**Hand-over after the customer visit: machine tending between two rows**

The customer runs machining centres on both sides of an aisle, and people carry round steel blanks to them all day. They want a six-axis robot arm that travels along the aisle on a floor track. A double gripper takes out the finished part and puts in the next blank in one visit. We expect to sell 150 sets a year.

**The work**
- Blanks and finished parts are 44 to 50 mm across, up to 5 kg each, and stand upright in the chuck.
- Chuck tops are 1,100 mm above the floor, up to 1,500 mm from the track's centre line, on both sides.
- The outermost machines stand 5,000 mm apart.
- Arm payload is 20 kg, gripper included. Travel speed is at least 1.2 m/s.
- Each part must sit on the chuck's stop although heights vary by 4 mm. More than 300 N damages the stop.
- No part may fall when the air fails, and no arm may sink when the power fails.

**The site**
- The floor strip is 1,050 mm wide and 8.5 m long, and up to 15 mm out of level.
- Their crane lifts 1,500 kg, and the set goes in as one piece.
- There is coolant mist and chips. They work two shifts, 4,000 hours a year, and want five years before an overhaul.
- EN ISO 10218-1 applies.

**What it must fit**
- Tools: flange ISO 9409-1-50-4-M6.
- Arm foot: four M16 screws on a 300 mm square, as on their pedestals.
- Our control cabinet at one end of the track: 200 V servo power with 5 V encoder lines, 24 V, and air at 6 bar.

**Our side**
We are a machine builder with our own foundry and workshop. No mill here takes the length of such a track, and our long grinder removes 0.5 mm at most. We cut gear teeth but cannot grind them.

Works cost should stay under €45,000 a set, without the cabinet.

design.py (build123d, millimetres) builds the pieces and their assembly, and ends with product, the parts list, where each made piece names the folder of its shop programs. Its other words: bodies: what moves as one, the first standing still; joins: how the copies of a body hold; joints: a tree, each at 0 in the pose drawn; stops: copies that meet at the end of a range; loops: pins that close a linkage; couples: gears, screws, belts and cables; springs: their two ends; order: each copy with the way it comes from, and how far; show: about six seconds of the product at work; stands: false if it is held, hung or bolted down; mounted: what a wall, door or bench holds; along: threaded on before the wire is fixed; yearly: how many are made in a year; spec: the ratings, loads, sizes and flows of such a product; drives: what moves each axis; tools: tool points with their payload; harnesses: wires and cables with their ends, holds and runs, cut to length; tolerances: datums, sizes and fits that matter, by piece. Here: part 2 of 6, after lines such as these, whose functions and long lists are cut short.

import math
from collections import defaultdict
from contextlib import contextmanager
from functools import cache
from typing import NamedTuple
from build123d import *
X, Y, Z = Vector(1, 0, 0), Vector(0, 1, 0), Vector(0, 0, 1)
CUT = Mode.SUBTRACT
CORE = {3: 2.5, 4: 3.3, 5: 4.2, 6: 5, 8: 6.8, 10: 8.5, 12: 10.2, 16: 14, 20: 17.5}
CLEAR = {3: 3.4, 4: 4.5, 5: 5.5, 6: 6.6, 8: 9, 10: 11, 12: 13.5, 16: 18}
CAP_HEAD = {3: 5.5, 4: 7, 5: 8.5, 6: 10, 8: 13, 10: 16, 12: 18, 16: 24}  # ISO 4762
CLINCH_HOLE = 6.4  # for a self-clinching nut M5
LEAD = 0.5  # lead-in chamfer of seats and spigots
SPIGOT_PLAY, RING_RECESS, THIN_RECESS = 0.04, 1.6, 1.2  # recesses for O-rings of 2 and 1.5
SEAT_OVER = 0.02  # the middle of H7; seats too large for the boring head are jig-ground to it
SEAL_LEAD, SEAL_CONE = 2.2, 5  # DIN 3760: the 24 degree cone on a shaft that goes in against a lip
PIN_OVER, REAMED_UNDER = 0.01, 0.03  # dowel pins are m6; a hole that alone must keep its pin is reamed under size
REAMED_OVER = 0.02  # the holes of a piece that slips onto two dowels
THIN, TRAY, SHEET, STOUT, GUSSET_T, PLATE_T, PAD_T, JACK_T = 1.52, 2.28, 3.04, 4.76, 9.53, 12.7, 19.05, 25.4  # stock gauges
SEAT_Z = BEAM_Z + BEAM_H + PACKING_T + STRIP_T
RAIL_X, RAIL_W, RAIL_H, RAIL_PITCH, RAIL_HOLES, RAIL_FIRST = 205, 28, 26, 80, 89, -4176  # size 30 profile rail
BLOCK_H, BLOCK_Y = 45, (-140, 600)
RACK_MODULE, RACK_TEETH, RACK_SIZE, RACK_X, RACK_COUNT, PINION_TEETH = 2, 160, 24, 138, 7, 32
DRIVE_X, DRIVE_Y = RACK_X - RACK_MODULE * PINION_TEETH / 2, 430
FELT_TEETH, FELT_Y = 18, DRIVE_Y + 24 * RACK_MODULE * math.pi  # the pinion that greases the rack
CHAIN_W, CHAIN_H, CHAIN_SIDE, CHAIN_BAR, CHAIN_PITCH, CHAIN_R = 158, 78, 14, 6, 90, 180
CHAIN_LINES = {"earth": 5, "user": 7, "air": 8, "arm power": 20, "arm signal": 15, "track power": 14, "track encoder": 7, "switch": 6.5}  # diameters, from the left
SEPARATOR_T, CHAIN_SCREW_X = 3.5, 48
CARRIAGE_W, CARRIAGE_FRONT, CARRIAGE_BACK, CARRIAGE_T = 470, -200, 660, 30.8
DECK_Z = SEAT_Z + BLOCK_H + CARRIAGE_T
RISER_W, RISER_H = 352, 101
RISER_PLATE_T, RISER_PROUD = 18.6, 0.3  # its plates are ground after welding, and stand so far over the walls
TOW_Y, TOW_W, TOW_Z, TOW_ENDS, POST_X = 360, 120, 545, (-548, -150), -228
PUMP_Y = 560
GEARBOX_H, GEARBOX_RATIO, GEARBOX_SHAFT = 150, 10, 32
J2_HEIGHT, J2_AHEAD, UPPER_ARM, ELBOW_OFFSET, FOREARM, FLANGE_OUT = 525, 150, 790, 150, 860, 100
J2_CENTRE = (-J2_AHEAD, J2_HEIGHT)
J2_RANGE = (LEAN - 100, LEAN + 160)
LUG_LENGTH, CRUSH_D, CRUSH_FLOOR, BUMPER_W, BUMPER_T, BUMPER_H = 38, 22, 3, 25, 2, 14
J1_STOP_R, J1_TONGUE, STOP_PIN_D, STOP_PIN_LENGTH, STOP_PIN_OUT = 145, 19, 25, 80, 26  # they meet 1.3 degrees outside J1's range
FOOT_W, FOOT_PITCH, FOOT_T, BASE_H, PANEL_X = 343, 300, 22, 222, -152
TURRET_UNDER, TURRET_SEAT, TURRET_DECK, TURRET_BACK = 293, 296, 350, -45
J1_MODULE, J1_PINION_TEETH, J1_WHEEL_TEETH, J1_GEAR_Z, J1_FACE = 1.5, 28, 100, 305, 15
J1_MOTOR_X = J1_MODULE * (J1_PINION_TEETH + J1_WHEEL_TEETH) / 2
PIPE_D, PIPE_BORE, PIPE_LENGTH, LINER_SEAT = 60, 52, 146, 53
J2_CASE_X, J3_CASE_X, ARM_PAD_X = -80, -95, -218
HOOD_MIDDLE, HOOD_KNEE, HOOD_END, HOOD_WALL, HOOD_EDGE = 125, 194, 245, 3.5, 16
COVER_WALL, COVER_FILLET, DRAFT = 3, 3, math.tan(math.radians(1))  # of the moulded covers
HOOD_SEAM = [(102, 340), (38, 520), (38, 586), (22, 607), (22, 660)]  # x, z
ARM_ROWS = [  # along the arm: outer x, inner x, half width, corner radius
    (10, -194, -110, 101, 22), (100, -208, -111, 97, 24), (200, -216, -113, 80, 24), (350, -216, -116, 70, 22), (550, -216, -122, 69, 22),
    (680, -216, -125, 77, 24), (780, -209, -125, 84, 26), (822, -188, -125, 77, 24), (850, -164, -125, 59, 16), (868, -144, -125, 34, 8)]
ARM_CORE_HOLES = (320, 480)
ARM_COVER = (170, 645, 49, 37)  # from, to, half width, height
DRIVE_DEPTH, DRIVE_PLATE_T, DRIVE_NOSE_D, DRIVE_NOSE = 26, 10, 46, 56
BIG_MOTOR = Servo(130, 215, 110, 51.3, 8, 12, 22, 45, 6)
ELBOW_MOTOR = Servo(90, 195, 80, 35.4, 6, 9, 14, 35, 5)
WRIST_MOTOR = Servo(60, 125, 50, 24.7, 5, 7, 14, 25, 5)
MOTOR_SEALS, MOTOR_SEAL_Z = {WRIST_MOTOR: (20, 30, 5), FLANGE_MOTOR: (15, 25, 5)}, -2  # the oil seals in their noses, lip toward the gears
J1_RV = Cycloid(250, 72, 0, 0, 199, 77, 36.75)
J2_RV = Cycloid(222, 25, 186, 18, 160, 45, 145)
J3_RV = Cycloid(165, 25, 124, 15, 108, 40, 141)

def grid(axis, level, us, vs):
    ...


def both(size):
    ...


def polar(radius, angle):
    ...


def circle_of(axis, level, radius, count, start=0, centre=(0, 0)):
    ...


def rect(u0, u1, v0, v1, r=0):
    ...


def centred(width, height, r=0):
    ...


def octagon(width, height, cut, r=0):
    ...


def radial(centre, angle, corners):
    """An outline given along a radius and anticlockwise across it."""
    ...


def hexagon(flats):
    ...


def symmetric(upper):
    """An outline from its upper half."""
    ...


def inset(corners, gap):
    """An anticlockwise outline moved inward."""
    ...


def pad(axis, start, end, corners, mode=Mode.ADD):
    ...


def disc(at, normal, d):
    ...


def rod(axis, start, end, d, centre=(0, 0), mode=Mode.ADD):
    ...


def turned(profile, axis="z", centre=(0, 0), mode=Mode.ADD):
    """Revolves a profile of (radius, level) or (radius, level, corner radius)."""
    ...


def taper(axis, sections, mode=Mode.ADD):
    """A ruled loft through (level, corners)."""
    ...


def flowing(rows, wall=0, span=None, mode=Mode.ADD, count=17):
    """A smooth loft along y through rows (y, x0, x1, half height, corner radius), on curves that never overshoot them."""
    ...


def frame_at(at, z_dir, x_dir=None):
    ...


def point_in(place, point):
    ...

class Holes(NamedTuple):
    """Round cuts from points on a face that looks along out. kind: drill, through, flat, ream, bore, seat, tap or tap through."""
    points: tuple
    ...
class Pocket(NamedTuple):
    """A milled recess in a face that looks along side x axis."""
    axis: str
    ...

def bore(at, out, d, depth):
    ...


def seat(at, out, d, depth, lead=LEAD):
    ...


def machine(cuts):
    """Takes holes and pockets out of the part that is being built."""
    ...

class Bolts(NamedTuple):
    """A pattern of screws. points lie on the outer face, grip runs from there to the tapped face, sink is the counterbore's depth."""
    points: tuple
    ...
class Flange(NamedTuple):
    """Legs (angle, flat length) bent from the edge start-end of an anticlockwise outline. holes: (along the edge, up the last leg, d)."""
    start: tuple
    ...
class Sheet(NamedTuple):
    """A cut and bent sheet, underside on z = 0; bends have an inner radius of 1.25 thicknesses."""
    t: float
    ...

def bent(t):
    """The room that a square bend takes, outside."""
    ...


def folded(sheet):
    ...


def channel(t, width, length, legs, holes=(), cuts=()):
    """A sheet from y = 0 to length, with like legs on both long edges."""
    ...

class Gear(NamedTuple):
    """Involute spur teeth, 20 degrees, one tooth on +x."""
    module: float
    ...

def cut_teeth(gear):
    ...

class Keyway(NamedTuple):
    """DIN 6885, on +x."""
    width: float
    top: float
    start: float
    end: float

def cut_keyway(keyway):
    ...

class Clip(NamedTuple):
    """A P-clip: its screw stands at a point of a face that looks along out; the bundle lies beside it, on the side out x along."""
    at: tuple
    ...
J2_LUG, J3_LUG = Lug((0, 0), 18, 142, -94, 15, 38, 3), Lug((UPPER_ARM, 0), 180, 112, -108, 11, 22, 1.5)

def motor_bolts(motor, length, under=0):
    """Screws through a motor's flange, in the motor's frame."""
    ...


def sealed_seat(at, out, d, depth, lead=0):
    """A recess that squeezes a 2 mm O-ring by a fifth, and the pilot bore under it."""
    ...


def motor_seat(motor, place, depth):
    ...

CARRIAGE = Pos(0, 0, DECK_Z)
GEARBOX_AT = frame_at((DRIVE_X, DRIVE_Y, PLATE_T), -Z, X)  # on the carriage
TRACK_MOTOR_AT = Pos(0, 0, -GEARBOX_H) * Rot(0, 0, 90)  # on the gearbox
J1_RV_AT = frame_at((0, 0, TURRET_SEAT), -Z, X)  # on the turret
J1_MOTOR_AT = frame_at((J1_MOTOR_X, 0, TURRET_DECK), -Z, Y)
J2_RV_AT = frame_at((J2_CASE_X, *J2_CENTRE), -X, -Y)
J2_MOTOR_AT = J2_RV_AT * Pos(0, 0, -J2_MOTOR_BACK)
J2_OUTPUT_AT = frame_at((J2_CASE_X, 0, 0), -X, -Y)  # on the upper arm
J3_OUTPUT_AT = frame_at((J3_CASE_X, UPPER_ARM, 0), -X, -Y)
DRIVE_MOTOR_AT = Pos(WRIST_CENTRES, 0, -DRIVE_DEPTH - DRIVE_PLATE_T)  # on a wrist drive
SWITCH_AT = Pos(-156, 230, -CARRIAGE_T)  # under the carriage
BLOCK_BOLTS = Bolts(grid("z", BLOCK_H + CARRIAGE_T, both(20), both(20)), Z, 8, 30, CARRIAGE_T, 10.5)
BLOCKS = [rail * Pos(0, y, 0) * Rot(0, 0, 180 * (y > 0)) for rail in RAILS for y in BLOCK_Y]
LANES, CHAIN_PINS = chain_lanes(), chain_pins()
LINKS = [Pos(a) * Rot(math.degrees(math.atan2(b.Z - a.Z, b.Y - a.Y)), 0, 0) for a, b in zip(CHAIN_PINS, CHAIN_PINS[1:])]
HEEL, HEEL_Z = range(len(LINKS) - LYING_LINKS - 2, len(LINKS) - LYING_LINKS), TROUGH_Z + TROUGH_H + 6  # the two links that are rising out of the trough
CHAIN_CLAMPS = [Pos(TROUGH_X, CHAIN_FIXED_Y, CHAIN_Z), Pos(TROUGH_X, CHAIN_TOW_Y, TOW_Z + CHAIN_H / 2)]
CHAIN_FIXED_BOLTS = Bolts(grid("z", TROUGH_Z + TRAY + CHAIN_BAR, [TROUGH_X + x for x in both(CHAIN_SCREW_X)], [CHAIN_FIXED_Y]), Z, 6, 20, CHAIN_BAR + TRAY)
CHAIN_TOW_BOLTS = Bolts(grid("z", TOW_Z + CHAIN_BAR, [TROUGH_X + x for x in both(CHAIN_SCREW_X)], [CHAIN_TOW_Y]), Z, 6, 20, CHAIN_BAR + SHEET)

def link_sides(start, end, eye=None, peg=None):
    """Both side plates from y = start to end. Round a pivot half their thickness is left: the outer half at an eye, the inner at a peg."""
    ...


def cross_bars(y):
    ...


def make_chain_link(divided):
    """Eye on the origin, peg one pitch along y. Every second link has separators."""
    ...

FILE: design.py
@cache
def make_chain_end(towed):
    """An end bracket, with its origin in the strain relief. It can be screwed on by its lower bar or by its face."""
    at, bolts, pin = (CHAIN_CLAMPS[1], CHAIN_TOW_BOLTS, CHAIN_PINS[0]) if towed else (CHAIN_CLAMPS[0], CHAIN_FIXED_BOLTS, CHAIN_PINS[-1])
    face, pivot = -CHAIN_PITCH / 2, pin.Y - at.position.Y
    bushes = grid("y", face, both((CHAIN_W - CHAIN_SIDE) / 2), both(23))
    with BuildPart() as bracket:
        cross_bars(0)
        add(link_sides(face, pivot, peg=pivot) if towed else link_sides(face, pivot, eye=pivot))
        machine([Holes(bushes, -Y, 11, 2, "flat"), Holes(bushes, -Y, CLEAR[6], 16, "flat"), *bolts.moved(at.inverse()).clear(end=CHAIN_BAR)])
    return bracket.part


@cache
def make_chain_heel(keep):
    """The rising links, parted just over the trough's rim into what lies and what travels"""
    with BuildPart() as heel:
        add([LINKS[k] * make_chain_link(k % 2 == 1) for k in HEEL])
        split(bisect_by=Plane.XY.offset(HEEL_Z + 0.2 * (keep == Keep.TOP)), keep=keep)
    return heel.part


@cache
def make_chain_clamp():
    with BuildPart() as clamp:
        pad("y", -10, 10, centred(CHAIN_W - 2 * CHAIN_SIDE, CHAIN_H - 2 * CHAIN_BAR, 2))
        for name, (x, _) in LANES.items():
            rod("y", -10, 10, CHAIN_LINES[name], (x, 0), CUT)
        for x in both(CHAIN_SCREW_X):  # room over the end bracket's screws
            pad("y", -10, 10, rect(x - 8, x + 8, -CHAIN_H / 2, -20, 2), CUT)
    return clamp.part


# ================================================================ carriage (z = 0 on the plate's top)
RISER_BOLTS = Bolts(grid("z", -CARRIAGE_T, both(FOOT_PITCH / 2), both(FOOT_PITCH / 2)), -Z, 16, 60, CARRIAGE_T)
FOOT_BOLTS = Bolts(grid("z", FOOT_T, both(FOOT_PITCH / 2), both(FOOT_PITCH / 2)), Z, 16, 45, FOOT_T, 2)
DRIVE_PLATE_BOLTS = Bolts(grid("z", PLATE_T + 2, both(55), both(100)), Z, 10, 30, PLATE_T + 2)
GEARBOX_BOLTS = Bolts(circle_of("z", -14, 82, 4), -Z, 10, 25, 14)
TRACK_MOTOR_BOLTS = motor_bolts(BIG_MOTOR, 25)
POST_LEG, POST_HOLE = 54, 36
POST_FOOT_BOLTS = Bolts(grid("z", GUSSET_T, [POST_X + bent(GUSSET_T) + POST_HOLE], (TOW_Y - 28, TOW_Y + 28)), Z, 8, 20, GUSSET_T)
TOW_BOLTS = Bolts(grid("z", TOW_Z - DECK_Z, [POST_X - POST_HOLE], (TOW_Y - 28, TOW_Y + 28)), Z, 8, 12, SHEET)
PUMP_FOOT_BOLTS = Bolts(grid("z", GUSSET_T, (-215, -160), [PUMP_Y - bent(GUSSET_T) - 34]), Z, 8, 20, GUSSET_T)
PUMP_BOLTS = Bolts(grid("y", PUMP_Y - GUSSET_T, [-256], (270, 325)), -Y, 6, 20, GUSSET_T)
JUNCTION_BOLTS = Bolts(grid("y", PUMP_Y, [-188], (215, 315)), Y, 5, 16, GUSSET_T)
SWITCH_BOLTS = Bolts(grid("z", CARRIAGE_T, [0], both(20)), Z, 5, 30, CARRIAGE_T, 8)
GUARD_X, GUARD_HALF, GUARD_DEPTH = (38, RACK_X - 6), 70, 68
GUARD_BOLTS = Bolts(grid("z", -CARRIAGE_T - THIN, (64, 116), (DRIVE_Y - GUARD_HALF - 12, DRIVE_Y + GUARD_HALF + 12)), -Z, 5, 10, THIN, head="Button")
GREASE_CLIPS = [Clip((-222, -102, 0), Z, -Y, 4), Clip((-222, 250, 0), Z, -Y, 4), Clip((222, -102, 0), Z, Y, 4), Clip((222, 300, 0), Z, Y, 4),
                Clip((120, 615, 0), Z, X, 7), Clip((-110, 615, 0), Z, X, 7), Clip((-30, 571, 0), Z, X, 4)]
SWITCH_CLIP = Clip((-112, 452, 0), Z, Y, 4)
STRIKER_W, STRIKER_D, STRIKER_H = 110, 60, 75  # with the plate's edge it covers a buffer's whole face
STRIKERS = [Pos(0, y, -CARRIAGE_T) for y in (CARRIAGE_FRONT + STRIKER_D / 2, CARRIAGE_BACK - STRIKER_D / 2)]
STRIKER_BOLTS = Bolts(grid("z", -STRIKER_H, both(38), both(14)), -Z, 12, 55, STRIKER_H, 38)
BLOCK_DOWELS = grid("z", -CARRIAGE_T, [RAIL_X - 33], [y + dy for y in BLOCK_Y for dy in both(25)])  # the rack side's blocks are pushed against them
FELT_AT = Pos(RACK_X - RACK_MODULE * FELT_TEETH / 2, FELT_Y, 0)
CARRIAGE_OUTLINE = rect(*both(CARRIAGE_W / 2), CARRIAGE_FRONT, CARRIAGE_BACK, 5)
CARRIAGE_WINDOWS = [(0, 0, 280), (DRIVE_X, DRIVE_Y, 120), (-120, 408, 60)]
CARRIAGE_CUTS = [
    *(cut for at in BLOCKS for cut in BLOCK_BOLTS.moved(CARRIAGE.inverse() * at).clear()), *RISER_BOLTS.clear(), *POST_FOOT_BOLTS.tapped(), *PUMP_FOOT_BOLTS.tapped(), *GUARD_BOLTS.tapped(),
    *DRIVE_PLATE_BOLTS.moved(Pos(DRIVE_X, DRIVE_Y)).tapped(), *SWITCH_BOLTS.moved(SWITCH_AT).clear(), *(clip.bolts.tapped()[0] for clip in (*GREASE_CLIPS, SWITCH_CLIP)),
    *(STRIKER_BOLTS.moved(at).tapped(CARRIAGE_T)[0] for at in STRIKERS), Holes(BLOCK_DOWELS, -Z, 6, CARRIAGE_T, "ream"), Holes((FELT_AT.position,), Z, 10.2, CARRIAGE_T)]


@cache
def make_carriage_plate():
    with BuildPart() as plate:
        pad("z", -CARRIAGE_T, 0, CARRIAGE_OUTLINE)
        for x, y, d in CARRIAGE_WINDOWS:
            rod("z", -CARRIAGE_T, 0, d, (x, y), CUT)
        machine(CARRIAGE_CUTS)
    return plate.part


@cache
def make_striker():
    with BuildPart() as striker:
        pad("z", -STRIKER_H, 0, centred(STRIKER_W, STRIKER_D))
        machine(STRIKER_BOLTS.clear())
    return striker.part


FELT_PINION = Gear(RACK_MODULE, FELT_TEETH, SEAT_Z - DECK_Z + 1, SEAT_Z - DECK_Z + RACK_SIZE)
FELT_INLET = (0, 0, 20)


@cache
def make_felt_pinion():
    with BuildPart() as pinion:
        turned(rect(6.1, FELT_PINION.tip - 0.2, FELT_PINION.start, FELT_PINION.end))
        cut_teeth(FELT_PINION)
    return pinion.part


@cache
def make_felt_axle():
    low, high = FELT_PINION.start - 0.2, FELT_PINION.end + 0.2
    with BuildPart() as axle:
        turned([(0, low - 3), (10, low - 3), (10, low), (6, low), (6, high), (10, high), (10, -CARRIAGE_T), (5, -CARRIAGE_T), (5, 9), (4, 9), (4, FELT_INLET[2]), (0, FELT_INLET[2])])
        rod("z", (low + high) / 2 - 2, FELT_INLET[2], 2.5, mode=CUT)
        rod("x", -6, 6, 2, (0, (low + high) / 2), CUT)
    return axle.part


RISER_INSIDE = RISER_W - 2 * GUSSET_T
RISER_OUTLINE, RISER_WINDOW = centred(RISER_INSIDE, RISER_INSIDE), centred(250, 250, 60)
RISER_CUTS = FOOT_BOLTS.tapped(RISER_PLATE_T)
RISER_WALL = Sheet(GUSSET_T, rect(-RISER_W / 2, RISER_INSIDE / 2, RISER_PROUD, RISER_H - RISER_PROUD))


@cache
def make_riser_plate():
    with BuildPart() as plate:
        pad("z", -RISER_PLATE_T, 0, RISER_OUTLINE)
        pad("z", -RISER_PLATE_T, 0, RISER_WINDOW, CUT)
        machine(RISER_CUTS)
    return plate.part


@cache
def make_riser_wall():
    return folded(RISER_WALL)


DRIVE_PLATE = Sheet(  # its slots set the pinion's mesh
    PLATE_T, centred(194, 240, 8), [(0, 0, 108)], [rect(p.X - 9, p.X + 9, p.Y - 5.5, p.Y + 5.5, 5) for p in DRIVE_PLATE_BOLTS.points],
    cuts=[seat((0, 0, PLATE_T), Z, 110, PLATE_T), *GEARBOX_BOLTS.moved(Pos(-DRIVE_X, -DRIVE_Y) * GEARBOX_AT).tapped(PLATE_T)])
POST_H = TOW_Z - SHEET - DECK_Z
POST_AT = frame_at((POST_X, TOW_Y - 50, POST_H / 2), X, -Z)
POST_WEB = POST_H / 2 - bent(GUSSET_T)
TOW_POST = Sheet(GUSSET_T, rect(-POST_WEB, POST_WEB, 0, 100), cuts=TOW_BOLTS.moved(POST_AT.inverse()).tapped(GUSSET_T), flanges=[
    Flange((POST_WEB, 0), (POST_WEB, 100), [(90, POST_LEG)], [(50 + y, POST_HOLE, CLEAR[8] + 1) for y in both(28)]), Flange((-POST_WEB, 100), (-POST_WEB, 0), [(-90, POST_LEG)])])
TOW_AT = frame_at((TOW_ENDS[1], TOW_Y, POST_H), Z, Y)
TOW_ARM = channel(SHEET, TOW_W, TOW_ENDS[1] - TOW_ENDS[0], [(-90, 44)], TOW_BOLTS.moved(TOW_AT.inverse()).flat() + CHAIN_TOW_BOLTS.moved((CARRIAGE * TOW_AT).inverse()).flat())
PUMP_BRACKET_AT = frame_at((0, PUMP_Y, 0), -Y, X)
PUMP_BRACKET = Sheet(GUSSET_T, [(-235, bent(GUSSET_T)), (-140, bent(GUSSET_T)), (-140, 345, 5), (-275, 345, 5), (-275, 240, 5), (-235, 190, 5)],
                     cuts=[cut for bolts in (PUMP_BOLTS, JUNCTION_BOLTS) for cut in bolts.moved(PUMP_BRACKET_AT.inverse()).clear()],
                     flanges=[Flange((-235, bent(GUSSET_T)), (-140, bent(GUSSET_T)), [(90, 52)], [(p.X + 235, 34, CLEAR[8] + 1) for p in PUMP_FOOT_BOLTS.points])])
GUARD_AT = Pos(0, DRIVE_Y, -CARRIAGE_T - GUARD_DEPTH)


def pinion_guard():
    """A tray round the track pinion, open only toward the rack"""
    back, front, half = GUARD_X[0] + bent(THIN), GUARD_X[1], GUARD_HALF - bent(THIN)
    legs = [(90, GUARD_DEPTH - 2 * bent(THIN)), (-90, 17)]
    sides = [Flange(start, end, legs, [(abs(p.X - start[0]), 12 - 1.25 * THIN, CLEAR[5]) for p in GUARD_BOLTS.points[::2]])
             for start, end in (((back + 2, -half), (front, -half)), ((front, half), (back + 2, half)))]
    return Sheet(THIN, rect(back, front, -half, half), flanges=[*sides, Flange((back, half - 2), (back, 2 - half), [(90, GUARD_DEPTH - bent(THIN) - 1)])])


@cache
def make_pinion_guard():
    return folded(pinion_guard())


@cache
def make_drive_plate():
    return folded(DRIVE_PLATE)


@cache
def make_tow_post():
    return folded(TOW_POST)


@cache
def make_tow_arm():
    return folded(TOW_ARM)


@cache
def make_pump_bracket():
    return folded(PUMP_BRACKET)


PUMP_CENTRE, PUMP_OUTLET_Z, PUMP_GLAND = (-246, PUMP_Y + 38), 222, (-202, PUMP_Y + 30, 275)


@cache
def make_grease_pump():
    with BuildPart() as pump:
        pad("z", 250, 340, rect(-278, -214, PUMP_Y, PUMP_Y + 70, 6))
        turned([(0, 340), (18, 340), (18, 352), (31, 356), (31, 530), (35, 530), (35, 606, 6), (0, 606)], centre=PUMP_CENTRE)  # cartridge
        pad("z", PUMP_OUTLET_Z, 250, rect(-270, -210, PUMP_Y + 26, PUMP_Y + 50, 2))  # five-way progressive distributor
        rod("x", PUMP_CENTRE[0], PUMP_GLAND[0], 14, PUMP_GLAND[1:])
        machine(PUMP_BOLTS.tapped())
    return pump.part


JUNCTION_SOCKETS = grid("z", 180, (-214, -188, -162), [PUMP_Y - 34])  # cabinet, limit switch, grease pump


@cache
def make_junction_box():
    back = PUMP_Y - GUSSET_T
    with BuildPart() as box:
        pad("y", back - 44, back, rect(-231, -145, 194, 340, 6))
        pad("y", back - 56, back - 44, rect(-232, -144, 193, 341, 7))  # lid
        for head in grid("y", back - 56, (-223, -153), (202, 332)):
            extrude(disc(head, Y, 8), 1.5, dir=-Y)
        for socket in JUNCTION_SOCKETS:
            rod("z", socket.Z, 194, 15, (socket.X, socket.Y))
        machine(JUNCTION_BOLTS.tapped())
    return box.part


SWITCH_SOCKET = (0, 45, -13)


@cache
def make_limit_switch():
    with BuildPart() as switch:
        pad("z", -29, 0, centred(28, 70, 3))
        rod("y", 35, SWITCH_SOCKET[1], 12, SWITCH_SOCKET[::2])
        machine(SWITCH_BOLTS.tapped())
    return switch.part


PINION_Z, PINION_FACE = DECK_Z + PLATE_T - SEAT_Z - RACK_SIZE - 2, 25  # along the gearbox's shaft
TRACK_PINION = Gear(RACK_MODULE, PINION_TEETH, 0, PINION_FACE)
TRACK_PINION_KEYWAY = Keyway(10, 19.3, 0, PINION_FACE)
PINION_BOLT = Bolts((Vector(0, 0, PINION_Z + PINION_FACE + 4),), Z, 12, 25, 4.5)


def bush_profile(inside, outside, start, end):
    """A ring whose bore has a lead-in at both ends."""
    r = inside / 2
    return [(r + LEAD, start), (outside / 2, start), (outside / 2, end), (r + LEAD, end), (r, end - LEAD), (r, start + LEAD)]


TRACK_PINION_PROFILE = bush_profile(GEARBOX_SHAFT, 2 * TRACK_PINION.tip, 0, PINION_FACE)


@cache
def make_track_pinion():
    with BuildPart() as pinion:
        turned(TRACK_PINION_PROFILE)
        cut_teeth(TRACK_PINION)
        cut_keyway(TRACK_PINION_KEYWAY)
    return pinion.part


@cache
def make_gearbox_case():
    with BuildPart() as case:
        pad("z", -14, 0, [(*polar(99, 90 * k), 10) for k in range(4)])
        turned([(0, -128), (60, -128), (60, -14), (55, -14), (55, 10), (0, 10)])
        pad("z", -GEARBOX_H, -128, centred(BIG_MOTOR.frame, BIG_MOTOR.frame, 10))
        turned([(0, -GEARBOX_H), (55, -GEARBOX_H), (55, -143), (20.05, -143), (20.05, -125.05), (26.05, -125.05), (26.05, -109.95), (20.05, -109.95), (20.05, -80.05),
                (45.05, -80.05), (45.05, -19.95), (22.55, -19.95), (22.55, 10), (0, 10)], mode=CUT)
        machine(GEARBOX_BOLTS.clear() + TRACK_MOTOR_BOLTS.moved(TRACK_MOTOR_AT).tapped())
    return case.part


@cache
def make_gearbox_output():
    end = PINION_Z + PINION_FACE - 0.5
    with BuildPart() as shaft:
        turned([(0, -80), (45, -80), (45, -20), (22.5, -20), (22.5, PINION_Z), (GEARBOX_SHAFT / 2, PINION_Z), (GEARBOX_SHAFT / 2, end), (0, end)])
        pad("z", PINION_Z + 1, end - 1, rect(12, 19, -5, 5))
        machine(PINION_BOLT.tapped())
    return shaft.part


def shaft_socket(motor, start, end):
    """The keyed bore that takes a motor's shaft."""
    rod("z", start, end, motor.shaft, mode=CUT)
    cut_keyway(Keyway(motor.key, motor.shaft / 2 + 0.45 * motor.key, start, end))


@cache
def make_gearbox_input():
    with BuildPart() as hub:
        rod("z", 10, 69.5, 40)
        rod("z", 25, 40, 52)  # its bearing
        shaft_socket(BIG_MOTOR, 10, BIG_MOTOR.reach + 1)
    return hub.part


# ================================================================ motors and reducers
def motor_sockets(motor, way=1):
    """Mouths of the power and the encoder socket, and the way their plugs come out."""
    if motor.frame == WRIST_MOTOR.frame:
        return [Vector(0, motor.frame / 2 + 4, z) for z in (-39, -52)], Y
    return [Vector(x, 0.64 * motor.frame, (-110 if way < 0 else 50 - motor.length) + 22 * way) for x in both(0.14 * motor.frame)], Z * way


def encoder_length(motor):
    return motor.frame / 4


def rotor_profile(motor, play=0):
    """Shaft and magnet drum between the motor's bearings."""
    journal, drum, back = motor.shaft / 2 + 3 + play, 0.24 * motor.frame + play, encoder_length(motor) + 4 - motor.length
    return [(0, back - play), (journal, back - play), (journal, back + 25 - play), (drum, back + 25 - play), (drum, play - 20), (journal, play - 20), (journal, 7), (0, 7)]

@cache
def make_motor_case(motor, way=1):
    half = motor.frame / 2
    relief = 2 * (half - motor.pitch) + CAP_HEAD[motor.screw] * 0.7 + 2
    mouths, out = motor_sockets(motor, way)
    with BuildPart() as case:
        pad("z", -motor.flange, 0, centred(motor.frame, motor.frame, motor.frame / 12))
        pad("z", encoder_length(motor) - motor.length, -motor.flange, octagon(motor.frame, motor.frame, relief))
        rod("z", 0, 2 + motor.frame // 60, motor.pilot)
        for mouth in mouths:
            if out == Y:
                pad("y", half, mouth.Y, rect(-8, 8, mouth.Z - 5.5, mouth.Z + 5.5))
            else:  # swivelling angled socket
                heel = mouth.Z - 22 * way
                pad("y", half, mouth.Y + 0.1 * motor.frame, rect(mouth.X - 0.1 * motor.frame, mouth.X + 0.1 * motor.frame, heel - 11, heel + 11, 4))
                rod("z", heel, mouth.Z, 0.18 * motor.frame, (mouth.X, mouth.Y))
        turned(rotor_profile(motor, 0.05), mode=CUT)
        if motor in MOTOR_SEALS:
            rod("z", MOTOR_SEAL_Z, motor.flange, MOTOR_SEALS[motor][1], mode=CUT)
        machine(motor_bolts(motor, 0).clear())
    return case.part


@cache
def make_motor_encoder(motor):
    r = 0.36 * motor.frame
    with BuildPart() as cap:
        turned([(0, -motor.length), (r - 2, -motor.length, 4), (r, encoder_length(motor) - motor.length), (0, encoder_length(motor) - motor.length)])
    return cap.part


def shaft_bolt(motor, grip=0, length=12):
    """The screw in the end of a motor's shaft."""
    return Bolts((Vector(0, 0, motor.reach + grip),), Z, motor.key, length, grip)


@cache
def make_motor_rotor(motor):
    with BuildPart() as rotor:
        turned(rotor_profile(motor))
        rod("z", 7, motor.reach, motor.shaft)
        pad("z", 12, motor.reach - 1, rect(0, motor.shaft / 2 + 0.4 * motor.key, *both(motor.key / 2)))
        machine(shaft_bolt(motor).tapped())
    return rotor.part


CASE_BOLTS = {J1_RV: Bolts(circle_of("z", J1_RV.height, 116.5, 14, 180 / 14), Z, 8, 60, J1_RV.height, 28),
              J2_RV: Bolts(circle_of("z", J2_RV.height, 102, 16, 11.25), Z, 8, 30, J2_RV.height, 9),
              J3_RV: Bolts(circle_of("z", J3_RV.height, 74, 16, 11.25), Z, 6, 30, J3_RV.height, 7)}
CARRIER_BOLTS = {J1_RV: Bolts(circle_of("z", J1_RV.output + 25, 75, 9), Z, 12, 40, 25, 3),
                 J2_RV: Bolts(circle_of("z", J2_RV.output + 23, 60, 10, 18), Z, 12, 40, 23, 2),
                 J3_RV: Bolts(circle_of("z", J3_RV.output + 20, 38, 8, 22.5), Z, 10, 35, 20, 2)}

# Grease goes in on the motor's side, passes the carrier here, and leaves by a plug in the link on the output side
CARRIER_WAYS = {J1_RV: polar(70, -20), J2_RV: (0, -32), J3_RV: (0, -19)}


def carrier_profile(rv, play=0):
    """The carrier, with the ridge of its pair of angular-contact bearings."""
    r, back = rv.carrier / 2 + play, 2 - rv.spigot_length - 50 * play
    return [(0, back), (r, back), (r, 8 - play), (r + 4, 8 - play), (r + 4, rv.height - 8 + play), (r, rv.height - 8 + play), (r, rv.output - 1), (r - 1, rv.output), (0, rv.output)]


@cache
def make_reducer_case(rv):
    with BuildPart() as case:
        rod("z", 0, rv.height, rv.case)
        if rv.spigot:
            rod("z", -rv.spigot_length, 0, rv.spigot)
        turned(carrier_profile(rv, 0.05), mode=CUT)
        machine(CASE_BOLTS[rv].clear())
    return case.part


@cache
def make_reducer_carrier(rv):
    with BuildPart() as carrier:
        turned(carrier_profile(rv))
        if rv is J1_RV:
            turned([(0, 0), (42.05, 0), (42.05, 19.95), (46.05, 19.95), (46.05, 50.05), (32, 50.05), (32, rv.output), (0, rv.output)], mode=CUT)
        else:
            rod("z", -rv.spigot_length, rv.output - 5, 21, mode=CUT)
        rod("z", -rv.spigot_length, rv.output, 8, CARRIER_WAYS[rv], CUT)
        machine(CARRIER_BOLTS[rv].tapped())
    return carrier.part


INPUT_GRIP = 50  # from the motor's shaft end to the tip of an input gear


@cache
def make_input_gear(motor):
    with BuildPart() as gear:
        turned([(0, 10), (motor.shaft / 2 + 7, 10), (motor.shaft / 2 + 7, motor.reach + 5), (10, motor.reach + 8), (10, motor.reach + INPUT_GRIP), (0, motor.reach + INPUT_GRIP)])
        shaft_socket(motor, 10, motor.reach)
        machine(shaft_bolt(motor, INPUT_GRIP).clear())
    return gear.part


CENTRE_GEAR = Gear(J1_MODULE, J1_WHEEL_TEETH, 0, J1_FACE)
CENTRE_GEAR_BORE = 68
CENTRE_GEAR_PROFILE = bush_profile(CENTRE_GEAR_BORE, 2 * CENTRE_GEAR.tip, 0, J1_FACE)
CENTRE_GEAR_BOLTS = Bolts(circle_of("z", J1_FACE, 44, 6), Z, 5, 16, J1_FACE, 5.5)
# Two dowels, pressed into the gear between its screws, drive the sleeve through radial slots. The spigot centres the gear, and enters before them.
SUN_DOWELS, SUN_DOWEL_D, SUN_DOWEL_OUT, SUN_SLOT_LENGTH, SUN_SLOT_PLAY = circle_of("z", 0, 42, 2, 90), 5, 5, 7, 0.06
CENTRE_GEAR_DOWELS = Holes(tuple(p + Z * J1_FACE for p in SUN_DOWELS), Z, SUN_DOWEL_D - REAMED_UNDER / 2, J1_FACE, "ream")
SUN_SLOTS = [Pocket("z", 1, 0, radial((p.X, p.Y), 90, centred(SUN_SLOT_LENGTH, SUN_DOWEL_D + SUN_SLOT_PLAY, SUN_DOWEL_D / 2)), SUN_DOWEL_OUT + 1) for p in SUN_DOWELS]


@cache
def make_sun_sleeve():
    """The hollow input of the J1 reducer; z = 0 under the centre gear."""
    drop, spigot = J1_GEAR_Z - TURRET_SEAT, (CENTRE_GEAR_BORE - SPIGOT_PLAY) / 2
    with BuildPart() as sleeve:
        turned([(32, -drop - 50), (46, -drop - 50), (46, -drop - 20), (42, -drop - 20), (42, -10.5), (50, -10.5), (50, 0), (spigot, 0), (spigot, 6), (32, 6)])
        machine([*CENTRE_GEAR_BOLTS.tapped(), *SUN_SLOTS])
    return sleeve.part


@cache
def make_centre_gear():
    with BuildPart() as gear:
        turned(CENTRE_GEAR_PROFILE)
        machine([*CENTRE_GEAR_BOLTS.clear(), CENTRE_GEAR_DOWELS])
        cut_teeth(CENTRE_GEAR)
    return gear.part


J1_PINION = Gear(J1_MODULE, J1_PINION_TEETH, 28, BIG_MOTOR.reach + 0.3)
J1_PINION_BORE = BIG_MOTOR.shaft / 2
J1_PINION_PROFILE = [(J1_PINION_BORE + LEAD, 7), (18, 7), (18, J1_PINION.start), (J1_PINION.tip, J1_PINION.start), (J1_PINION.tip, J1_PINION.end),
                     (J1_PINION_BORE + LEAD, J1_PINION.end), (J1_PINION_BORE, J1_PINION.end - LEAD), (J1_PINION_BORE, 7 + LEAD)]
J1_PINION_KEYWAY = Keyway(BIG_MOTOR.key, J1_PINION_BORE + 2.8, 7, J1_PINION.end)


@cache
def make_j1_pinion():
    with BuildPart() as pinion:
        turned(J1_PINION_PROFILE)
        cut_teeth(J1_PINION)
        cut_keyway(J1_PINION_KEYWAY)
    return pinion.part


PIPE_PROFILE = [(PIPE_BORE / 2 + LEAD, -PIPE_LENGTH), (PIPE_D / 2 - SEAL_LEAD, -PIPE_LENGTH), (PIPE_D / 2 - 0.03, SEAL_CONE - PIPE_LENGTH), (PIPE_D / 2 - 0.03, -27), (PIPE_D / 2 + 0.045, -26),
                (PIPE_D / 2 + 0.045, 0), (PIPE_BORE / 2 + 1, 0), (LINER_SEAT / 2, -1), (LINER_SEAT / 2, -20), (PIPE_BORE / 2, -21), (PIPE_BORE / 2, 1 - PIPE_LENGTH)]
# The liner keeps the harness off the steel and the base's ceiling. Its collar stands over what lies on the deck, and carries a boot that closes round the sleeve.
LINER_BORE, LINER_END, COLLAR_D, COLLAR_H, BOOT_NECK, BOOT_H = 42, -160, 56, 14, 24, 50
LINER_PROFILE = [(LINER_BORE / 2 + 3.2, LINER_END), (25, LINER_END), (25.6, LINER_END + 1), (25.6, -19), (LINER_SEAT / 2 + 0.04, -17), (LINER_SEAT / 2 + 0.04, 0), (COLLAR_D / 2, 0),
                 (COLLAR_D / 2, COLLAR_H - 1), (COLLAR_D / 2 - 1, COLLAR_H), (LINER_BORE / 2 + 3.2, COLLAR_H), (LINER_BORE / 2 + 1.2, COLLAR_H - 2.5), (LINER_BORE / 2, COLLAR_H - 8),
                 (LINER_BORE / 2, LINER_END + 8), (LINER_BORE / 2 + 1.2, LINER_END + 2.5)]


@cache
def make_cable_pipe():
    with BuildPart() as pipe:
        turned(PIPE_PROFILE)
    return pipe.part


@cache
def make_pipe_liner():
    with BuildPart() as liner:
        turned(LINER_PROFILE)
    return liner.part


@cache
def make_pipe_boot():
    cuff, neck = COLLAR_D / 2 - 0.2, BOOT_NECK / 2
    inside = [(cuff, 2), (cuff, COLLAR_H + 2), (neck, BOOT_H - 6), (neck, BOOT_H)]
    with BuildPart() as boot:
        turned(inside + [(r + 1.5, z) for r, z in inside[::-1]])
    return boot.part


# ================================================================ base
PANEL_BOLTS = Bolts(grid("x", PANEL_X - SHEET, both(108), (40, 110, 180)), -X, 5, 12, SHEET, head="Button")
BASE_SEAT = TURRET_SEAT - J1_RV.output
BASE_CEILING = BASE_SEAT - CARRIER_BOLTS[J1_RV].grip
BASE_CUTS = [seat((0, 0, BASE_H), Z, J1_RV.carrier + SEAT_OVER, BASE_H - BASE_SEAT), seat((0, 0, BASE_SEAT), Z, 80, 9), bore((0, 0, BASE_SEAT - 9), Z, 64, 16),
             *CARRIER_BOLTS[J1_RV].moved(J1_RV_AT).clear(), *FOOT_BOLTS.clear()]
J1_STOP_Z, J1_STOP_T, J1_STOP_FOOT = 170, 36, 26  # in a notch of the base's back
J1_STOP_AT, J1_STOP_H = Pos(0, J1_STOP_R, J1_STOP_Z), TURRET_UNDER - J1_STOP_Z - 2
J1_STOP_NOTCH = Pocket("z", 1, BASE_H, rect(-66, 66, J1_STOP_R - J1_STOP_T / 2 - 2, 180, 10), BASE_H - J1_STOP_Z)
J1_STOP_HALF = [(56, 0, 0), (56, J1_STOP_FOOT, 2), (J1_TONGUE / 2, J1_STOP_FOOT, 8), (J1_TONGUE / 2, J1_STOP_H, 2)]
J1_STOP_OUTLINE = J1_STOP_HALF + [(-x, z, r) for x, z, r in J1_STOP_HALF[::-1]]
J1_STOP_BOLTS = Bolts(grid("z", J1_STOP_FOOT, both(43), [0]), Z, 12, 45, J1_STOP_FOOT)
J1_STOP_DOWELS = Holes(grid("z", J1_STOP_FOOT, both(26), [0]), Z, 10, J1_STOP_FOOT, "ream")  # they take the blow, the screws only its moment
J1_STOP_CUTS = [*J1_STOP_BOLTS.clear(), J1_STOP_DOWELS._replace(d=J1_STOP_DOWELS.d + REAMED_OVER)]
BASE_DOWELS = Holes(tuple(point_in(J1_STOP_AT, p - Z * J1_STOP_FOOT) for p in J1_STOP_DOWELS.points), Z, J1_STOP_DOWELS.d, 22, "drill")  # reamed
J1_SUMP = point_in(J1_RV_AT, (*CARRIER_WAYS[J1_RV], J1_RV.output))
J1_DRAIN_WAY = Vector(J1_SUMP.X, J1_SUMP.Y).normalized()
J1_DRAIN = J1_SUMP + J1_DRAIN_WAY * 88 - Z * 13
BASE_DRILLINGS = [*PANEL_BOLTS.tapped(), *J1_STOP_BOLTS.moved(J1_STOP_AT).tapped(), Holes((J1_DRAIN,), J1_DRAIN_WAY, 12, 15, "tap"), Holes((J1_DRAIN,), J1_DRAIN_WAY, CORE[12], 93, "drill"),
                  Holes((J1_SUMP,), Z, 8, 12, "drill")]


@cache
def base_casting():
    half = FOOT_W / 2
    with BuildPart() as room:
        turned([(0, 0), (156, 0), (141, BASE_CEILING, 14), (0, BASE_CEILING)])
        taper("z", [(z, symmetric([(-50, half + 15, 6), (-150, half - 3, 6)])) for z, half in ((0, 116), (186, 112))])
        pad("x", -200, PANEL_X + 17, centred(400, 600), CUT)
        pad("x", -78, 78, [(160, 70), (160, BASE_H), (113, BASE_H), (113, J1_STOP_Z - 32, 20)], CUT)  # wall round the stop's notch
    with BuildPart() as base:
        turned([(0, 0), (169, 0), (153, BASE_H - 4, 10), (130, BASE_H - 4), (128, BASE_H), (0, BASE_H)])
        taper("x", [(x, [(-half, 0), (half, 0), (half - 3, 200, 10), (3 - half, 200, 10)]) for x, half in ((PANEL_X, 128), (-35, 149))])  # connector box
        pad("x", -200, PANEL_X, centred(400, 600), CUT)
        for sx in both(1):
            for sy in both(1):
                foot = [(sx * x, sy * y, r) for x, y, r in ((58, 58, 0), (half, 58, 8), (half, half, 14), (58, half, 8))]
                pad("z", 0, FOOT_T, foot)
        stop_seat = rect(-60, 60, 105, J1_STOP_R + J1_STOP_T / 2 + 2, 6)
        taper("z", [(100, rect(-50, 50, 105, 150, 6)), (J1_STOP_Z - 32, stop_seat), (J1_STOP_Z + 3, stop_seat)])
        extrude(disc(J1_DRAIN, J1_DRAIN_WAY, 22), 18, dir=-J1_DRAIN_WAY)
        add(room.part, mode=CUT)
        pad("x", PANEL_X, PANEL_X + 18, rect(-96, 96, 36, 180, 12), CUT)
    return base.part


@cache
def make_base():
    with BuildPart() as base:
        add(base_casting())
        machine([*BASE_CUTS, J1_STOP_NOTCH, BASE_DOWELS, *BASE_DRILLINGS])
    return base.part


@cache
def make_j1_stop():
    with BuildPart() as stop:
        pad("y", *both(J1_STOP_T / 2), J1_STOP_OUTLINE)
        machine(J1_STOP_CUTS)
    return stop.part


# The panel's frame: x across, y up, z into the base; its outer face is z = 0.
MAIN_SOCKET, USER_SOCKET, AIR_UNION, EARTH_STUD, BATTERY_BOX = (10, 142), (-62, 86), (-28, 70), (-80, 50), (48, 62)
SOCKET_BOLTS = Bolts(grid("z", -4, (MAIN_SOCKET[0] - 65, MAIN_SOCKET[0] + 65), (MAIN_SOCKET[1] - 16, MAIN_SOCKET[1] + 16)), -Z, 4, 12, 4 + SHEET)  # size 24B housing
BATTERY_BOLTS = Bolts(grid("z", SHEET, (BATTERY_BOX[0] - 30, BATTERY_BOX[0] + 30), [BATTERY_BOX[1] - 18]), Z, 4, 10, SHEET)
BRIDGE_BOLTS = Bolts(grid("z", 0, (10, 28), [101]), -Z, 5, 12, 2 * SHEET, head="Button")
EARTH_BOLT = Bolts((Vector(*EARTH_STUD, -1.6),), -Z, 6, 12, 1.6)
PANEL = Sheet(
    SHEET, rect(-118, 118, 28, 191, 6),
    PANEL_BOLTS.flat("x") + BATTERY_BOLTS.flat() + BRIDGE_BOLTS.flat() + SOCKET_BOLTS.flat() + [(*USER_SOCKET, 20.4), (*AIR_UNION, 16.4), (*BATTERY_BOX, 20)],
    [rect(MAIN_SOCKET[0] - 56, MAIN_SOCKET[0] + 56, MAIN_SOCKET[1] - 18, MAIN_SOCKET[1] + 18, 3)], cuts=EARTH_BOLT.tapped(SHEET))
BRIDGE_Z = 116  # the shelf that leads the harness past the J1 axis into its loop
BASE_CLIP = Clip((-62, 17.5, BRIDGE_Z + SHEET), Z, X, 22)
BRIDGE_ROOT = PANEL_X + bent(SHEET)
CABLE_BRIDGE = Sheet(SHEET, [(BRIDGE_ROOT, 2), (-50, 2, 4), (-50, 36, 4), (BRIDGE_ROOT, 36)], [(*BASE_CLIP.at[:2], CLINCH_HOLE)], flanges=[
    Flange((BRIDGE_ROOT, 36), (BRIDGE_ROOT, 2), [(-90, 22)], [(36 - p.X, BRIDGE_Z - 1.25 * SHEET - p.Y, CLEAR[5]) for p in BRIDGE_BOLTS.points])])


@cache
def make_connector_panel():
    return folded(PANEL)


@cache
def make_cable_bridge():
    return folded(CABLE_BRIDGE)


@cache
def make_main_socket():
    with BuildPart() as socket:
        pad("z", -4, 0, centred(140, 43, 4))
        pad("z", -29, -4, centred(120, 43, 5))
        pad("z", 0, 8, centred(104, 34, 2))  # contact insert
        for y in both(24):  # locking levers
            pad("z", -42, -14, rect(-45, 45, y - 2.5, y + 2.5))
        machine(SOCKET_BOLTS.moved(Pos(-MAIN_SOCKET[0], -MAIN_SOCKET[1])).clear(end=4))
    return socket.part


PLUG_END, GLANDS = -118, {"power": (-22, 36), "signal": (22, 30)}  # M32 for the 20 mm cable, M25 for the 15 mm one: place, width across flats


@cache
def make_main_plug():
    with BuildPart() as plug:
        taper("z", [(-29, centred(120, 43, 5)), (-45, centred(120, 43, 5)), (-94, centred(108, 41, 9))])
        for x, flats in GLANDS.values():
            pad("z", -104, -94, [(x + u, v) for u, v in hexagon(flats)])
            turned([(0, PLUG_END), (flats / 2 - 4, PLUG_END), (flats / 2 - 1, -112), (flats / 2 - 1, -104), (0, -104)], centre=(x, 0))
    return plug.part


@cache
def make_user_socket():
    with BuildPart() as socket:
        turned([(0, -18), (11.5, -18), (11.5, -4), (13.5, -4), (13.5, 0), (10, 0), (10, 12), (0, 12)])
    return socket.part


@cache
def make_user_plug():
    with BuildPart() as plug:
        turned([(0, -70), (9, -70), (11, -62), (11, -30), (14, -30), (14, -7), (11.5, -7), (11.5, -18), (0, -18)])
    return plug.part


@cache
def make_air_union():
    with BuildPart() as union:
        rod("z", -16, 0, 14)
        pad("z", -5, 0, hexagon(19))
        rod("z", 0, 18, 16)
        rod("z", -16, 18, 6, mode=CUT)
    return union.part


@cache
def make_battery_box():
    with BuildPart() as box:
        pad("z", -30, 0, centred(84, 62, 5))
        pad("z", -36, -30, centred(86, 64, 6))  # lid
        pad("z", 0, 8, centred(16, 7))  # socket
        machine(BATTERY_BOLTS.moved(Pos(-BATTERY_BOX[0], -BATTERY_BOX[1])).tapped())
    return box.part


# ================================================================ turret
TURRET_SIDE = [(-163, 300, 6), (TURRET_BACK, 300), (TURRET_BACK, 570, 30), (-85, 624, 20), (-212, 624, 30), (-250, 585, 30), (-250, 465, 40)]  # y, z
HOOD_SIDE = [(-190.4, 352, 22), (92, 352, 22), (92, 600, 30), (45, 643, 30), (-212, 624, 30), (-250, 585, 30), (-250, 465, 40)]
HOOD_TIP = [(-178, 366, 22), (62, 366, 22), (62, 584, 30), (24, 618, 30), (-209, 616, 30), (-245, 581, 30), (-245, 468, 40)]
TURRET_ROOM = [(-170, TURRET_DECK + 3, 8), (60, TURRET_DECK + 3), (60, 610), (-206, 610, 18), (-236, 579, 18), (-236, 468, 26)]
CHIN, CROWN = Vector(0, -165, -87).normalized(), Vector(0, -19, 257).normalized()  # normals of the slanted front and of the top
HOOD_BAND_AT, HOOD_BAND = (-124, 630.5), [(10, 24, 3.2), (184, 21, 0.2), (190, 18, -1.6)]  # y, z; then x, half width, rise
HOOD_BOLTS = [Bolts((at + out * DRAFT * (HOOD_MIDDLE - at.X),), (out + X * DRAFT).normalized(), 5, 12, HOOD_WALL, head="Button")
              for at, out in ((Vector(54, -250, 520), -Y), (Vector(91, -250, 465) + X.cross(CHIN) * 51, CHIN), (Vector(50, -212, 624) + CROWN.cross(X) * 19, CROWN), (Vector(97, 92, 391), Y))]
TURRET_CLIPS = [Clip((-19, TURRET_BACK, 550), Y, Z, 22), Clip((-80, 61, TURRET_DECK), Z, X, 26)]
# The arm is lifted without its tool and only in this pose, in which its centre of gravity lies between the eyes. Two round slings rise to a
# hook 2200 over the foot, the front one round the forearm's left flank, the rear one round its right; held between them, far above
# its centre of gravity, the arm can't roll. Both rings stand in the plane of their sling's pull.
TRANSPORT_POSE = {"J1": 90, "J2": 20, "J3": 0}
EYE_BOLTS = (Vector(-32, -105, 624), Vector(-30, 120, TURRET_DECK))
STOP_PIN, STOP_BOSS_H = Vector(-J1_STOP_R, 0, TURRET_UNDER), 57  # reamed through, so that the pin can be driven out
STOP_WEB = [(-76, -112), (-76, 30), (-150, 30, 10), (-154, -42, 20)]  # from that boss up to the lower stop of J2
STOP_WEB_TOP = [(-76, -94), (-76, -30), (-106, -30, 4), (-108, -70, 8)]
TURRET_NIPPLES = [(Vector(10, 56, TURRET_DECK), Z, 26), (Vector(-46, TURRET_BACK, J2_HEIGHT + 36), Y, 46)]  # place, way, length of the passage
TURRET_VENTS = [(Vector(-44, 46, TURRET_DECK), Z, 26)]  # shut while greasing, then opened to let the pressure off
J1_MOTOR_BOLTS = J2_MOTOR_BOLTS = motor_bolts(BIG_MOTOR, 25)


def grease_ways(nipples):
    return [cut for at, out, length in nipples for cut in (Holes((at,), out, 6, 8, "tap"), Holes((at,), out, CORE[6], length))[:1 + (length > 10)]]


TURRET_CUTS = [
    seat((0, 0, TURRET_UNDER), -Z, J1_RV.case + SEAT_OVER, TURRET_SEAT - TURRET_UNDER), bore((0, 0, TURRET_SEAT), -Z, 162, 28), bore((J1_MOTOR_X, 0, TURRET_SEAT), -Z, 50, 50),
    seat((0, 0, TURRET_SEAT + 28), -Z, PIPE_D, 30), *CASE_BOLTS[J1_RV].moved(J1_RV_AT).tapped(),
    Pocket("z", 1, TURRET_DECK + 3, rect(J1_MOTOR_X - 69, J1_MOTOR_X + 80, -78, 78, 10), 3), *motor_seat(BIG_MOTOR, J1_MOTOR_AT, 6), *J1_MOTOR_BOLTS.moved(J1_MOTOR_AT).tapped(),
    *sealed_seat(J2_RV_AT.position, -X, J2_RV.spigot + SEAT_OVER, J2_RV.spigot_length + 1, LEAD), bore(J2_RV_AT.position + X * 19, -X, 150, 33), *CASE_BOLTS[J2_RV].moved(J2_RV_AT).tapped(),
    Pocket("x", 1, 3, rect(-J2_AHEAD - 68, -J2_AHEAD + 68, J2_HEIGHT - 68, J2_HEIGHT + 68, 12), 3), *motor_seat(BIG_MOTOR, J2_MOTOR_AT, 29), *J2_MOTOR_BOLTS.moved(J2_MOTOR_AT).tapped()]
TURRET_DRILLINGS = [*(bolts.tapped(13)[0] for bolts in HOOD_BOLTS), *(clip.bolts.tapped()[0] for clip in TURRET_CLIPS), Holes(EYE_BOLTS, Z, 10, 20, "tap"),
                    *grease_ways(TURRET_NIPPLES + TURRET_VENTS), Holes((STOP_PIN,), -Z, STOP_PIN_D - REAMED_UNDER, STOP_BOSS_H, "ream")]


def beyond_seam(shift):
    """All that lies on the hood's side of its seam, in x and z."""
    return [(x + shift, z) for x, z in HOOD_SEAM] + [(300, HOOD_SEAM[-1][1]), (300, HOOD_SEAM[0][1])]


@cache
def turret_casting():
    with BuildPart() as lip:  # the hood slides over it
        pad("x", 0, 128, inset(TURRET_SIDE, 4))
        pad("y", -300, 100, beyond_seam(30), CUT)
        pad("z", 280, TURRET_DECK + 12, centred(600, 600), CUT)
        pad("y", 79, 87, [(52, 340), (80, 340), (80, 380, 3), (108, 380, 6), (108, 402, 6), (66, 402, 10)])  # lug for the hood's rear screw
        pad("z", 610, 620, rect(40, 60, -202, -180, 3))  # and for its top screw
        for bolts in HOOD_BOLTS:
            extrude(disc(bolts.below(HOOD_WALL)[0], bolts.out, 14), 4, dir=-bolts.out)
    with BuildPart() as turret:
        pad("x", -68, 102, TURRET_SIDE)
        pad("y", -300, 100, beyond_seam(0), CUT)
        add(lip.part)
        pad("x", 3, 200, TURRET_ROOM, CUT)
        pad("z", 560, 660, [(3, -190), (40, -190), (40, -185, 3), (60, -185, 3), (60, -190), (200, -190), (200, 0), (3, 0)], CUT)  # open over the J2 motor's plugs, but for the top screw's lug
        pad("x", -68, -22, [(-150, 356, 8), (-112, 356, 8), (-112, 406, 8), (-150, 394, 30), (-184, 404, 5)], CUT)  # pocket under the shoulder
        turned([(0, J2_CASE_X), (118, J2_CASE_X), (118, -68, 3), (112, -62, 10), (106, -48, 30), (94, -22), (0, -22)], "x", J2_CENTRE)
        turned([(0, TURRET_UNDER), (140, TURRET_UNDER), (140, 326, 6), (124, TURRET_DECK, 6), (0, TURRET_DECK)])
        pad("z", 322, TURRET_DECK + 3, rect(J1_MOTOR_X - 67, J1_MOTOR_X + 67, -67, 67, 12))  # J1 motor pad
        pad("z", 298, 346, rect(-84, -54, -190, -100, 4))  # rib under the shoulder
        for side, angle in J2_LUG.ends(J2_RANGE):  # J2's stops reach across the reducer's case
            pad("x", J2_LUG.x - BUMPER_W / 2, J2_CASE_X + 2, radial(J2_CENTRE, angle, J2_LUG.stop(side, 38)))
        pad("x", J2_CASE_X + 2, -46, [(-99, 342), (24, 342), (24, 446), (19, 487, 5), (-60, 480), (-99, 420)])  # the wall that ties them to the deck
        taper("z", [(TURRET_UNDER, STOP_WEB), (336, STOP_WEB), (368, STOP_WEB_TOP)])
        turned([(0, TURRET_UNDER), (25, TURRET_UNDER), (25, TURRET_UNDER + STOP_BOSS_H, 6), (0, TURRET_UNDER + STOP_BOSS_H)], centre=tuple(STOP_PIN)[:2])  # boss of J1's stop pin
        rod("z", 320, TURRET_DECK, 30, tuple(EYE_BOLTS[1])[:2])
    return turret.part


@cache
def make_turret():
    with BuildPart() as turret:
        add(turret_casting())
        machine(TURRET_CUTS + TURRET_DRILLINGS)
    return turret.part


def hood_form(wall=0):
    """The hood's sides run nearly straight, draw in behind the J1 motor's plugs, and close with a rounded edge."""
    sides = [(x, inset(HOOD_SIDE, wall + DRAFT * (x - HOOD_MIDDLE))) for x in (10, HOOD_KNEE)]
    edge = [(HOOD_END - HOOD_EDGE + x, inset(HOOD_TIP, HOOD_EDGE - gap)) for gap, x in (polar(HOOD_EDGE - wall, angle) for angle in (20, 45, 68, 90))]
    with BuildPart() as form:
        taper("x", sides + edge)
        taper("x", [(x, radial(HOOD_BAND_AT, CROWN.get_angle(Z), [(-half - 6, -2 - wall), (half + 6, -2 - wall), (half, rise - wall), (-half, rise - wall)]))
                    for x, half, rise in HOOD_BAND])  # a low raised band on the crown
    return form.part


def hood_side():
    """All that lies beyond the hood's rim."""
    with BuildPart() as side:
        pad("y", -300, 140, beyond_seam(1.5))
        pad("z", 300, 700, [(0, -200), (22, -200), (84, 10), (84, 140), (0, 140)], CUT)  # open toward the harness
        pad("z", 300, 370, symmetric([(168, 71, 10), (0, 80)]), CUT)  # round the J1 motor
    return side.part


@cache
def hood_moulding():
    with BuildPart() as hood:
        add(hood_form())
        add(hood_form(HOOD_WALL), mode=CUT)
        add(hood_side(), mode=Mode.INTERSECT)
    return hood.part


HOOD_HOLES = [cut for bolts in HOOD_BOLTS for cut in bolts.clear()]


@cache
def make_motor_hood():
    with BuildPart() as hood:
        add(hood_moulding())
        machine(HOOD_HOLES)
    return hood.part


# ================================================================ upper arm (origin on the J2 axis, y toward J3)
ARM_CLIPS = [Clip((ARM_PAD_X, y, 21), -X, Y, 26) for y in (ARM_COVER[0] + 22, ARM_COVER[1] - 45)]
ARM_COVER_BOLTS = Bolts(grid("x", ARM_PAD_X - COVER_WALL, (ARM_COVER[0] + 65, ARM_COVER[1] - 18), both(38)), -X, 5, 12, COVER_WALL)
ARM_COVER_HOLES = Holes(ARM_COVER_BOLTS.points, -X, 6, COVER_WALL)  # wide, as the long moulding shrinks unevenly from lot to lot
J2_HUB_X, J3_HUB_X = J2_CASE_X - J2_RV.height - 1, J3_CASE_X - J3_RV.height - 2
UPPER_ARM_CUTS = [seat((J2_HUB_X, 0, 0), X, J2_RV.carrier + SEAT_OVER, J2_RV.output - J2_RV.height - 1),
                  seat((J3_HUB_X, UPPER_ARM, 0), X, J3_RV.carrier + SEAT_OVER, J3_RV.output - J3_RV.height - 2)]
ARM_TOOLING_HOLES = Holes(grid("x", -112, ARM_CORE_HOLES, [0]), X, CLEAR[6], 18)
LUGS = {"J2": J2_LUG, "J3": J3_LUG}
CRUSH_BOLT = Bolts((Z * CRUSH_FLOOR,), Z, 5, 10, CRUSH_FLOOR, head="Button")  # its head stays under the folded tube
ARM_OUTLETS = [(point_in(at, (*CARRIER_WAYS[rv], rv.output + CARRIER_BOLTS[rv].grip)), -X, CARRIER_BOLTS[rv].grip) for rv, at in ((J2_RV, J2_OUTPUT_AT), (J3_RV, J3_OUTPUT_AT))]
UPPER_ARM_DRILLINGS = [*CARRIER_BOLTS[J2_RV].moved(J2_OUTPUT_AT).clear(), *CARRIER_BOLTS[J3_RV].moved(J3_OUTPUT_AT).clear(),
                       *ARM_COVER_BOLTS.tapped(10), *(clip.bolts.tapped(10)[0] for clip in ARM_CLIPS), *grease_ways(ARM_OUTLETS),
                       *(CRUSH_BOLT.moved(lug.flanks[1]).tapped(2 * lug.half)[0] for lug in LUGS.values())]


@cache
def upper_arm_casting():
    with BuildPart() as hub:
        turned([(0, J2_HUB_X), (112, J2_HUB_X), (112, -153, 3), (108, -157), (106, -204), (0, -204)], "x")
        pad("z", -120, 120, [(-176, -120), (-204, 40), (-230, 40), (-230, -120)], CUT)
    with BuildPart() as arm:
        flowing(ARM_ROWS, count=18)
        add(hub.part)
        turned([(0, J3_HUB_X), (88, J3_HUB_X), (88, -140, 4), (70, -152), (0, -152)], "x", (UPPER_ARM, 0))
        for lug in LUGS.values():
            pad("x", -129, lug.x + CRUSH_D / 2, lug.outline)
        pad("x", ARM_PAD_X, -209.5, rect(ARM_COVER[0] - 4, ARM_COVER[1] + 4, *both(ARM_COVER[2] + 2), 10))  # seat of the cable cover
        flowing(ARM_ROWS, 7, (108, UPPER_ARM - 72), CUT, 9)
        for y in ARM_CORE_HOLES:
            pad("x", ARM_PAD_X, -200, rect(y - 40, y + 40, -24, 24, 20), CUT)
        turned([(0, -148), (78, -148, 6), (84, -230), (0, -230)], "x", mode=CUT)  # screw wells
        turned([(0, -155), (51, -155, 3), (55, -230), (0, -230)], "x", (UPPER_ARM, 0), CUT)
        pad("z", -5, 5, [(-145, -86), (-145, 88), (-196, 88), (-172, -86)])  # rib across the lower well
    return arm.part


@cache
def make_upper_arm():
    with BuildPart() as arm:
        add(upper_arm_casting())
        machine([*UPPER_ARM_CUTS, *UPPER_ARM_DRILLINGS, ARM_TOOLING_HOLES])
    return arm.part


@cache
def make_crush_tube(lug):
    with BuildPart() as tube:
        turned(lug.tube_profile)
    return tube.part


@cache
def make_bumper():
    """A cap; z = 0 on the tube's mouth."""
    r, rim = CRUSH_D / 2 - 0.15, BUMPER_T - BUMPER_H
    with BuildPart() as bumper:
        turned([(0, 0), (r, 0), (r, rim), (BUMPER_W / 2, rim), (BUMPER_W / 2, BUMPER_T, 2), (0, BUMPER_T)])
    return bumper.part

def arm_cover_form(wall=0):
    start, end, half, height = ARM_COVER
    top = ARM_PAD_X - height
    with BuildPart() as form:
        pad("y", start, end, symmetric([(ARM_PAD_X, half - wall), (top + 14 + wall / 2, half - 2 - wall, 8 - wall), (top + wall, half - 20 - wall / 3, 8 - wall)]))
        pad("z", -half, half, [(ARM_PAD_X, start + wall), (ARM_PAD_X, end - wall), (top, end - wall - 2), (top, start + wall + 2)], Mode.INTERSECT)
        ends = form.faces().sort_by(Axis.Y)
        fillet([edge for face in (ends[0], ends[-1]) for edge in face.edges() if edge.center().X < ARM_PAD_X - 1], COVER_FILLET + COVER_WALL - wall)
        for p in ARM_COVER_BOLTS.points:  # recesses for the screws
            taper("x", [(x, rect(p.Y - r, p.Y + r, *sorted((p.Z - math.copysign(r, p.Z), 2 * p.Z)), r - 0.5)) for x, r in ((p.X + wall, 6 + wall), (top, 7 + wall))], CUT)
    return form.part


@cache
def make_arm_cover():
    start, end, _, height = ARM_COVER
    top = ARM_PAD_X - height
    with BuildPart() as cover:
        add(arm_cover_form())
        add(arm_cover_form(COVER_WALL), mode=CUT)
        pad("y", start, start + 10, symmetric([(ARM_PAD_X, 26), (top + COVER_WALL, 24, 8)]), CUT)
        taper("x", [(x, rect(end - 10 - half, end + 30, -half, half, 16)) for x, half in ((ARM_PAD_X, 24), (top, 22))], CUT)  # the sleeve leaves here
        machine([ARM_COVER_HOLES])
    return cover.part


# ================================================================ elbow (origin on the J3 axis)
J3_MOTOR_BOLTS = motor_bolts(ELBOW_MOTOR, 20)
DRIVE_GRIP = DRIVE_DEPTH + DRIVE_PLATE_T
DRIVE_BOLTS = Bolts(grid("z", -DRIVE_GRIP, [-15], both(25.5)), -Z, 5, 45, DRIVE_GRIP)  # they keep a wrist drive in place while its motor is off
DRIVE_SHORT_BOLTS = motor_bolts(WRIST_MOTOR, 16).moved(DRIVE_MOTOR_AT).only(slice(2))
DRIVE_LONG_BOLTS = motor_bolts(WRIST_MOTOR, 55, DRIVE_GRIP).moved(DRIVE_MOTOR_AT).only(slice(2, 4))
J4_FRONT, J4_REAR = 6, 26  # the bearing's faces, behind the cover's spigot
J4_SEAT_D, J4_NIP = 150 + SEAT_OVER, 0.2  # the cover's flange stands off the casing by the nip, so that its screws clamp the bearing's outer ring
J4_RECESS = RING_RECESS - J4_NIP
J4_COVER_BOLTS = Bolts(circle_of("z", -15, 93, 10, 18), -Z, 6, 20, 15, 7)
